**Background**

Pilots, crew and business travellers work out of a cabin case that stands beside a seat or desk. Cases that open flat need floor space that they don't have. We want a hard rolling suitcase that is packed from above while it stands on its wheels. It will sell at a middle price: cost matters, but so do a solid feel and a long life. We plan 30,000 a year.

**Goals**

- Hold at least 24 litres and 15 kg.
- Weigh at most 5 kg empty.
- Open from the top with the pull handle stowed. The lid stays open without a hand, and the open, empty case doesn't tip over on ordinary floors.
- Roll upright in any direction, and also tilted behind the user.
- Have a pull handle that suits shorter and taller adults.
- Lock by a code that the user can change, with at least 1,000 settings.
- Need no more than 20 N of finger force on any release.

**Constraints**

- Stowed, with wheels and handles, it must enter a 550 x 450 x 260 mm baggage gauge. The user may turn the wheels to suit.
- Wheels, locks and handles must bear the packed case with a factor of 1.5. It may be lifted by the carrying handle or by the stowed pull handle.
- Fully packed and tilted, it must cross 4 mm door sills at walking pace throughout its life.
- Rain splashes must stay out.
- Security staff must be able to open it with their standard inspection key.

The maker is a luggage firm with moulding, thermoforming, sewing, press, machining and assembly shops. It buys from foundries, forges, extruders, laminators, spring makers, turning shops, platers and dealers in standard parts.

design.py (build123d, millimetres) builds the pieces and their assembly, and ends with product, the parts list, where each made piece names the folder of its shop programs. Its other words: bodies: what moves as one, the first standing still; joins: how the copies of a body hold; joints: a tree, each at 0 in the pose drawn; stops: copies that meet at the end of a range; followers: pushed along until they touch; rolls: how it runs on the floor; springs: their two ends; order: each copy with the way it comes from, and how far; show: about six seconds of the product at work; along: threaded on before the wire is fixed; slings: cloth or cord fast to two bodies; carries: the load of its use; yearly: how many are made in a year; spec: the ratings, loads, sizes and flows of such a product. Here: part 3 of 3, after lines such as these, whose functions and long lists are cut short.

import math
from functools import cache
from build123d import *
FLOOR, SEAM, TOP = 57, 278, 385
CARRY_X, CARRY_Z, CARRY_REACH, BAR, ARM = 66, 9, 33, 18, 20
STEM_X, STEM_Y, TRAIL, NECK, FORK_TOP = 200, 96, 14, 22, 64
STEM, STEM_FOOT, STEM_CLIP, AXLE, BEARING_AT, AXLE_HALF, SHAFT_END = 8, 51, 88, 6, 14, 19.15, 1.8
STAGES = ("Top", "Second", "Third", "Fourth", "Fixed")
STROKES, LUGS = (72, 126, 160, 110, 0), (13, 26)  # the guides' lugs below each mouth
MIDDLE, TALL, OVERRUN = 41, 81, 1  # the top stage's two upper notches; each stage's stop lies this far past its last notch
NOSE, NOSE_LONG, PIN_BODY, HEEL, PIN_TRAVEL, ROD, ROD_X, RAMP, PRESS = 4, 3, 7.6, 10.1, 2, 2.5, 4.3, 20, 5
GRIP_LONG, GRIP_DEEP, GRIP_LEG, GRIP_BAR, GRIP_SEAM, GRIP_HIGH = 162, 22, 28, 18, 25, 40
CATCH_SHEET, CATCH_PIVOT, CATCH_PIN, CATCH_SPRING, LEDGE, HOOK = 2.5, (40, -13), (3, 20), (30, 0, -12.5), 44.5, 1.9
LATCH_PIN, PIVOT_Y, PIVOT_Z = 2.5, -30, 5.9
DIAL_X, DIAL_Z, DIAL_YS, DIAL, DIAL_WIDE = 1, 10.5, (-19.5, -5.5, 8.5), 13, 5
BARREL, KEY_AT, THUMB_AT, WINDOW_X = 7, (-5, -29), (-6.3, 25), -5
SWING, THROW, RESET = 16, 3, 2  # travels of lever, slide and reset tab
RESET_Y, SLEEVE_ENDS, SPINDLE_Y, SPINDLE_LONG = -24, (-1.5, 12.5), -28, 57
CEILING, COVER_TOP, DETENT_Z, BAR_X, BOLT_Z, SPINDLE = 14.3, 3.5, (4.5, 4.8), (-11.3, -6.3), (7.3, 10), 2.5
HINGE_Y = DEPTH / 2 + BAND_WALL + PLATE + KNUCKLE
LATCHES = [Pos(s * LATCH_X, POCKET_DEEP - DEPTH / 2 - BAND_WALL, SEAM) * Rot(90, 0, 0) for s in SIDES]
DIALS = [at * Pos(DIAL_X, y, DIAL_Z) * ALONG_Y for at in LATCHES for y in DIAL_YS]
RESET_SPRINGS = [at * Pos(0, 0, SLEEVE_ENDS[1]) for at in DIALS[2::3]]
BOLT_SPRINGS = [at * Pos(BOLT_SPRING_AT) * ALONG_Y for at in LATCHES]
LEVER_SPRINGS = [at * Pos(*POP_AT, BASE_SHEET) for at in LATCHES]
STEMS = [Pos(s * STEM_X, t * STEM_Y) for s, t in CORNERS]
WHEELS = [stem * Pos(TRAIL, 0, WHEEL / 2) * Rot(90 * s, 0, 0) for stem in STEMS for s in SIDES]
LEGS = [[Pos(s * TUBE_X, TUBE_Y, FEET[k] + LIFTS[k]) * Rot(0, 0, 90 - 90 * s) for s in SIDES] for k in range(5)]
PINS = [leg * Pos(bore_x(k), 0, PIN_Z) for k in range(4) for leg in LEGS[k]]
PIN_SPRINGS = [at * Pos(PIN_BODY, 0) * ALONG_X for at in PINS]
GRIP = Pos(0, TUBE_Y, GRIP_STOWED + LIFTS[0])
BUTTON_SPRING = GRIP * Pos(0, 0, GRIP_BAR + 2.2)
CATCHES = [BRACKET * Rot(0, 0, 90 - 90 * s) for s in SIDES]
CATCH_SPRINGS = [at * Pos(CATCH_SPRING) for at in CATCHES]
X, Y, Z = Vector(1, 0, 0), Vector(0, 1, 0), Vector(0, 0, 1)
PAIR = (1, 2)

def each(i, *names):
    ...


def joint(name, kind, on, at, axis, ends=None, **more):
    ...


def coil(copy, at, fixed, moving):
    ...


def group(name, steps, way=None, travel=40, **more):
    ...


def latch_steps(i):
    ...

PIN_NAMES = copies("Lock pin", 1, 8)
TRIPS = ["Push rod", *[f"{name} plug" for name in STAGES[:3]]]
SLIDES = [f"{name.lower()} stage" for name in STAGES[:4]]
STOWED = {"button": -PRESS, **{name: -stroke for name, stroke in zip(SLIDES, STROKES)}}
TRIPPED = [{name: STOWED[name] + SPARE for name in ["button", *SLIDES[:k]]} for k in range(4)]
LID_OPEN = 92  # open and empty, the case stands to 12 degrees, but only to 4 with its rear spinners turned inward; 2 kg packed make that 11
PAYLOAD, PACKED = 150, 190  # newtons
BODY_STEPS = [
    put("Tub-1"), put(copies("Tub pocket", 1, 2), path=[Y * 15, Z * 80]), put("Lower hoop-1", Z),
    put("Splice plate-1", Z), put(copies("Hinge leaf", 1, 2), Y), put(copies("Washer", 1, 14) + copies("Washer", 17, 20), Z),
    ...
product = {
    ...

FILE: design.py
    "joints": [
        # The pins lock the stages both ways at their notches, and the catches lock the stowed grip; between them the hand carries it
        *[joint(SLIDES[k], "slide", (SLIDES + ["case"])[k + 1], LEGS[k][0], Z, [-STROKES[k], TALL * (k == 0) + OVERRUN], after=TRIPPED[k],
                holds_by=[PIN_NAMES[2 * k], f"{STAGES[k + 1]} tube-1"]) for k in (3, 2, 1, 0)],
        joint("button", "slide", SLIDES[0], GRIP * Pos(0, 0, GRIP_HIGH), Z, [-PRESS, 0]),
        *[joint(f"pin {i + 1}", "slide", SLIDES[i // 2], at, at.x_axis.direction, [0, PIN_TRAVEL]) for i, at in enumerate(PINS)],
        *[joint(f"stow catch {i}", "hinge", "case", at * Pos(CATCH_PIVOT[0], 0, CATCH_PIVOT[1]), at.y_axis.direction, [0, 4]) for i, at in enumerate(CATCHES, 1)],
        # The dials stand at their code: at any other, release and reset are barred, and only the key frees the lever
        *[j for i, at in enumerate(LATCHES, 1) for j in (
            joint(f"latch {i}", "hinge", "case", at * Pos(0, PIVOT_Y, PIVOT_Z), X, [0, SWING], after={f"release {i}": THROW},
                  holds_by=each(i, "Latch bolt", "Keeper")),
            joint(f"release {i}", "slide", f"latch {i}", at * Pos(*THUMB_AT, CEILING), -Z, [0, THROW], holds_by=each(i, "Latch bolt", "Release slide")),
            joint(f"reset {i}", "slide", f"latch {i}", at * Pos(DIAL_X, RESET_Y, DIAL_Z), Z, [0, RESET], holds_by=[f"Code sleeve-{3 * i - 2}", f"Reset tab-{i}"]),
            joint(f"bolt {i}", "slide", f"latch {i}", at * Pos(BAR_X[0], 0, BOLT_Z[1]), -Z, [0, THROW + 0.1]),
            joint(f"key {i}", "hinge", f"latch {i}", at * Pos(*KEY_AT, CEILING), -Y, [0, 90]))],
        # The detent leaves are drawn free, 0.5 into the dials, and bend 0.3 more at each click
        *[joint(f"dial {i + 1}", "hinge", f"latch {i // 3 + 1}", at, Z, holds_by=[f"Detent spring-{i // 3 + 1}", f"Dial-{i + 1}"]) for i, at in enumerate(DIALS)],
        *[joint(f"code sleeve {i}", "slide", f"dial {i}", at, Z, [0, RESET + 0.1]) for i, at in enumerate(DIALS, 1)],
        # Shut, levers and keepers hold the lid; open, the hinges' friction does, and the stays are its stop
        joint("lid", "hinge", "case", Pos(0, HINGE_Y, SEAM), -X, [0, LID_OPEN], holds_by=["Hinge pin-1", "Hinge leaf-3"],
              after={**STOWED, "release 1": THROW, "release 2": THROW, "latch 1": SWING, "latch 2": SWING}),
        joint("carry handle", "hinge", "lid", Pos(0, 0, TOP + CARRY_Z), X, [0, 180], holds_by="hand"),
        *[joint(f"swivel {i}", "hinge", "case", at * Pos(0, 0, FORK_TOP), Z) for i, at in enumerate(STEMS, 1)],
        *[joint(f"wheel {i + 1}", "hinge", f"swivel {i // 2 + 1}", at * Pos(0, 0, BEARING_AT), Y) for i, at in enumerate(WHEELS)],
    ],
    "stops": [
        *[{"joint": SLIDES[k], "at": TALL * (k == 0) + OVERRUN, "between": each(1, f"{STAGES[k]} plug", f"{STAGES[k + 1]} guide")} for k in range(4)],
        *[{"joint": SLIDES[k], "at": -STROKES[k], "between": each(1, f"{STAGES[k]} plug", f"{STAGES[k + 1]} plug" if k < 3 else "Lower bracket")} for k in range(4)],
        {"joint": "button", "at": -PRESS, "between": ["Button-1", "Grip-1"]},
        *[{"joint": f"stow catch {i}", "at": 0, "between": [f"Stow catch-{i}", "Upper bracket-1"]} for i in PAIR],
        {"joint": "lid", "at": 0, "between": ["Upper hoop-1", "Lower hoop-1"]},
        *[{"joint": "carry handle", "at": at, "between": ["Carry bar-1", "Lid-1"]} for at in (0, 180)],
        *[{"joint": f"latch {i}", "at": SWING, "between": each(i, "Stop pin", "Latch base")} for i in PAIR],
        *[{"joint": f"release {i}", "at": THROW, "between": each(i, "Release slide", "Latch lever")} for i in PAIR],
        *[{"joint": f"reset {i}", "at": at, "between": [f"Reset tab-{i}", stop]} for i in PAIR
          for at, stop in ((0, f"Latch lever-{i}"), (RESET, f"Dial-{3 * i - 2}"))],
    ],
    "followers": [
        *[{"joint": f"pin {i + 1}", "between": [pin, *each(i % 2 + 1, f"{STAGES[i // 2 + 1]} tube", TRIPS[i // 2])], "toward": -1} for i, pin in enumerate(PIN_NAMES)],
        *[{"joint": f"bolt {i}", "between": each(i, "Latch bolt", "Release slide", "Key plug"), "toward": -1} for i in PAIR],
        *[{"joint": f"code sleeve {i + 1}", "between": [f"Code sleeve-{i + 1}", f"Code sleeve-{i}" if i % 3 else f"Reset tab-{i // 3 + 1}"],
           "toward": -1} for i in range(6)],
        *[{"joint": f"stow catch {i}", "between": [f"Stow catch-{i}", "Grip-1", "Button-1"], "toward": -1} for i in PAIR],
    ],
    "springs": [
        coil("Button spring-1", BUTTON_SPRING, SLIDES[0], "button"),
        *[coil(f"Pin spring-{i + 1}", at, f"pin {i + 1}", SLIDES[i // 2]) for i, at in enumerate(PIN_SPRINGS)],
        *[coil(f"Pin spring-{8 + i}", at, f"code sleeve {3 * i}", f"latch {i}") for i, at in enumerate(RESET_SPRINGS, 1)],
        *[coil(f"Bolt spring-{i}", at, f"latch {i}", f"bolt {i}") for i, at in enumerate(BOLT_SPRINGS, 1)],
        *[coil(f"Bolt spring-{2 + i}", at, f"stow catch {i}", "case") for i, at in enumerate(CATCH_SPRINGS, 1)],
        *[coil(f"Lever spring-{i}", at, "case", f"latch {i}") for i, at in enumerate(LEVER_SPRINGS, 1)],
    ],
    "slings": [[f"Stay-{i}", "case", "lid"] for i in PAIR],
    "rolls": {"along": -X, "wheels": [[f"wheel {i}", f"Tyre-{i}"] for i in range(1, 9)]},
    "carries": [{"on": ["Tub-1"], "newtons": PAYLOAD}],
    "spec": {"size": [470, 250, 790], "grams": 4280,
             "work": [{"drive": "button", "by": "finger", "out": "pin 1", "travel": 1.5, "newtons": 5},
                      {"drive": "release 1", "by": "finger", "out": "bolt 1", "travel": 2.5, "newtons": 5}],
             "loads": [{"on": "Carry bar-1", "newtons": PACKED, "way": Z}, *[{"on": "Grip-1", "newtons": PACKED, "way": way} for way in (Z, -Z)]]},
    # Listed for the shut case, which meets its latches last. The lid stands open while their screws are driven,
    # the stays' upper rivets set and the linings' hems glued down
    "order": [*[step for i in PAIR for step in group(f"latch unit {i}", latch_steps(i), -Y)],
              *group("body", BODY_STEPS, Y, aside={f"Latch bolt-{i}": -Z * THROW for i in PAIR})],

    "show": [
        {"move": {"roll": 250}, "seconds": 1},
        {"move": {"button": -PRESS}, "seconds": 0.3},
        *[{"move": {name: -stroke}, "seconds": 0.4} for name, stroke in zip(SLIDES, STROKES)],
        {"move": {"button": 0, **{f"dial {i}": 360 for i in range(1, 7)}}, "seconds": 0.6},
        {"move": {"release 1": THROW, "release 2": THROW}, "seconds": 0.3},
        {"move": {"latch 1": SWING, "latch 2": SWING}, "seconds": 0.4},
        {"move": {"release 1": 0, "release 2": 0, "carry handle": 90}, "seconds": 0.5},
        {"move": {"lid": LID_OPEN, "carry handle": 0}, "seconds": 1.5},
    ],
}
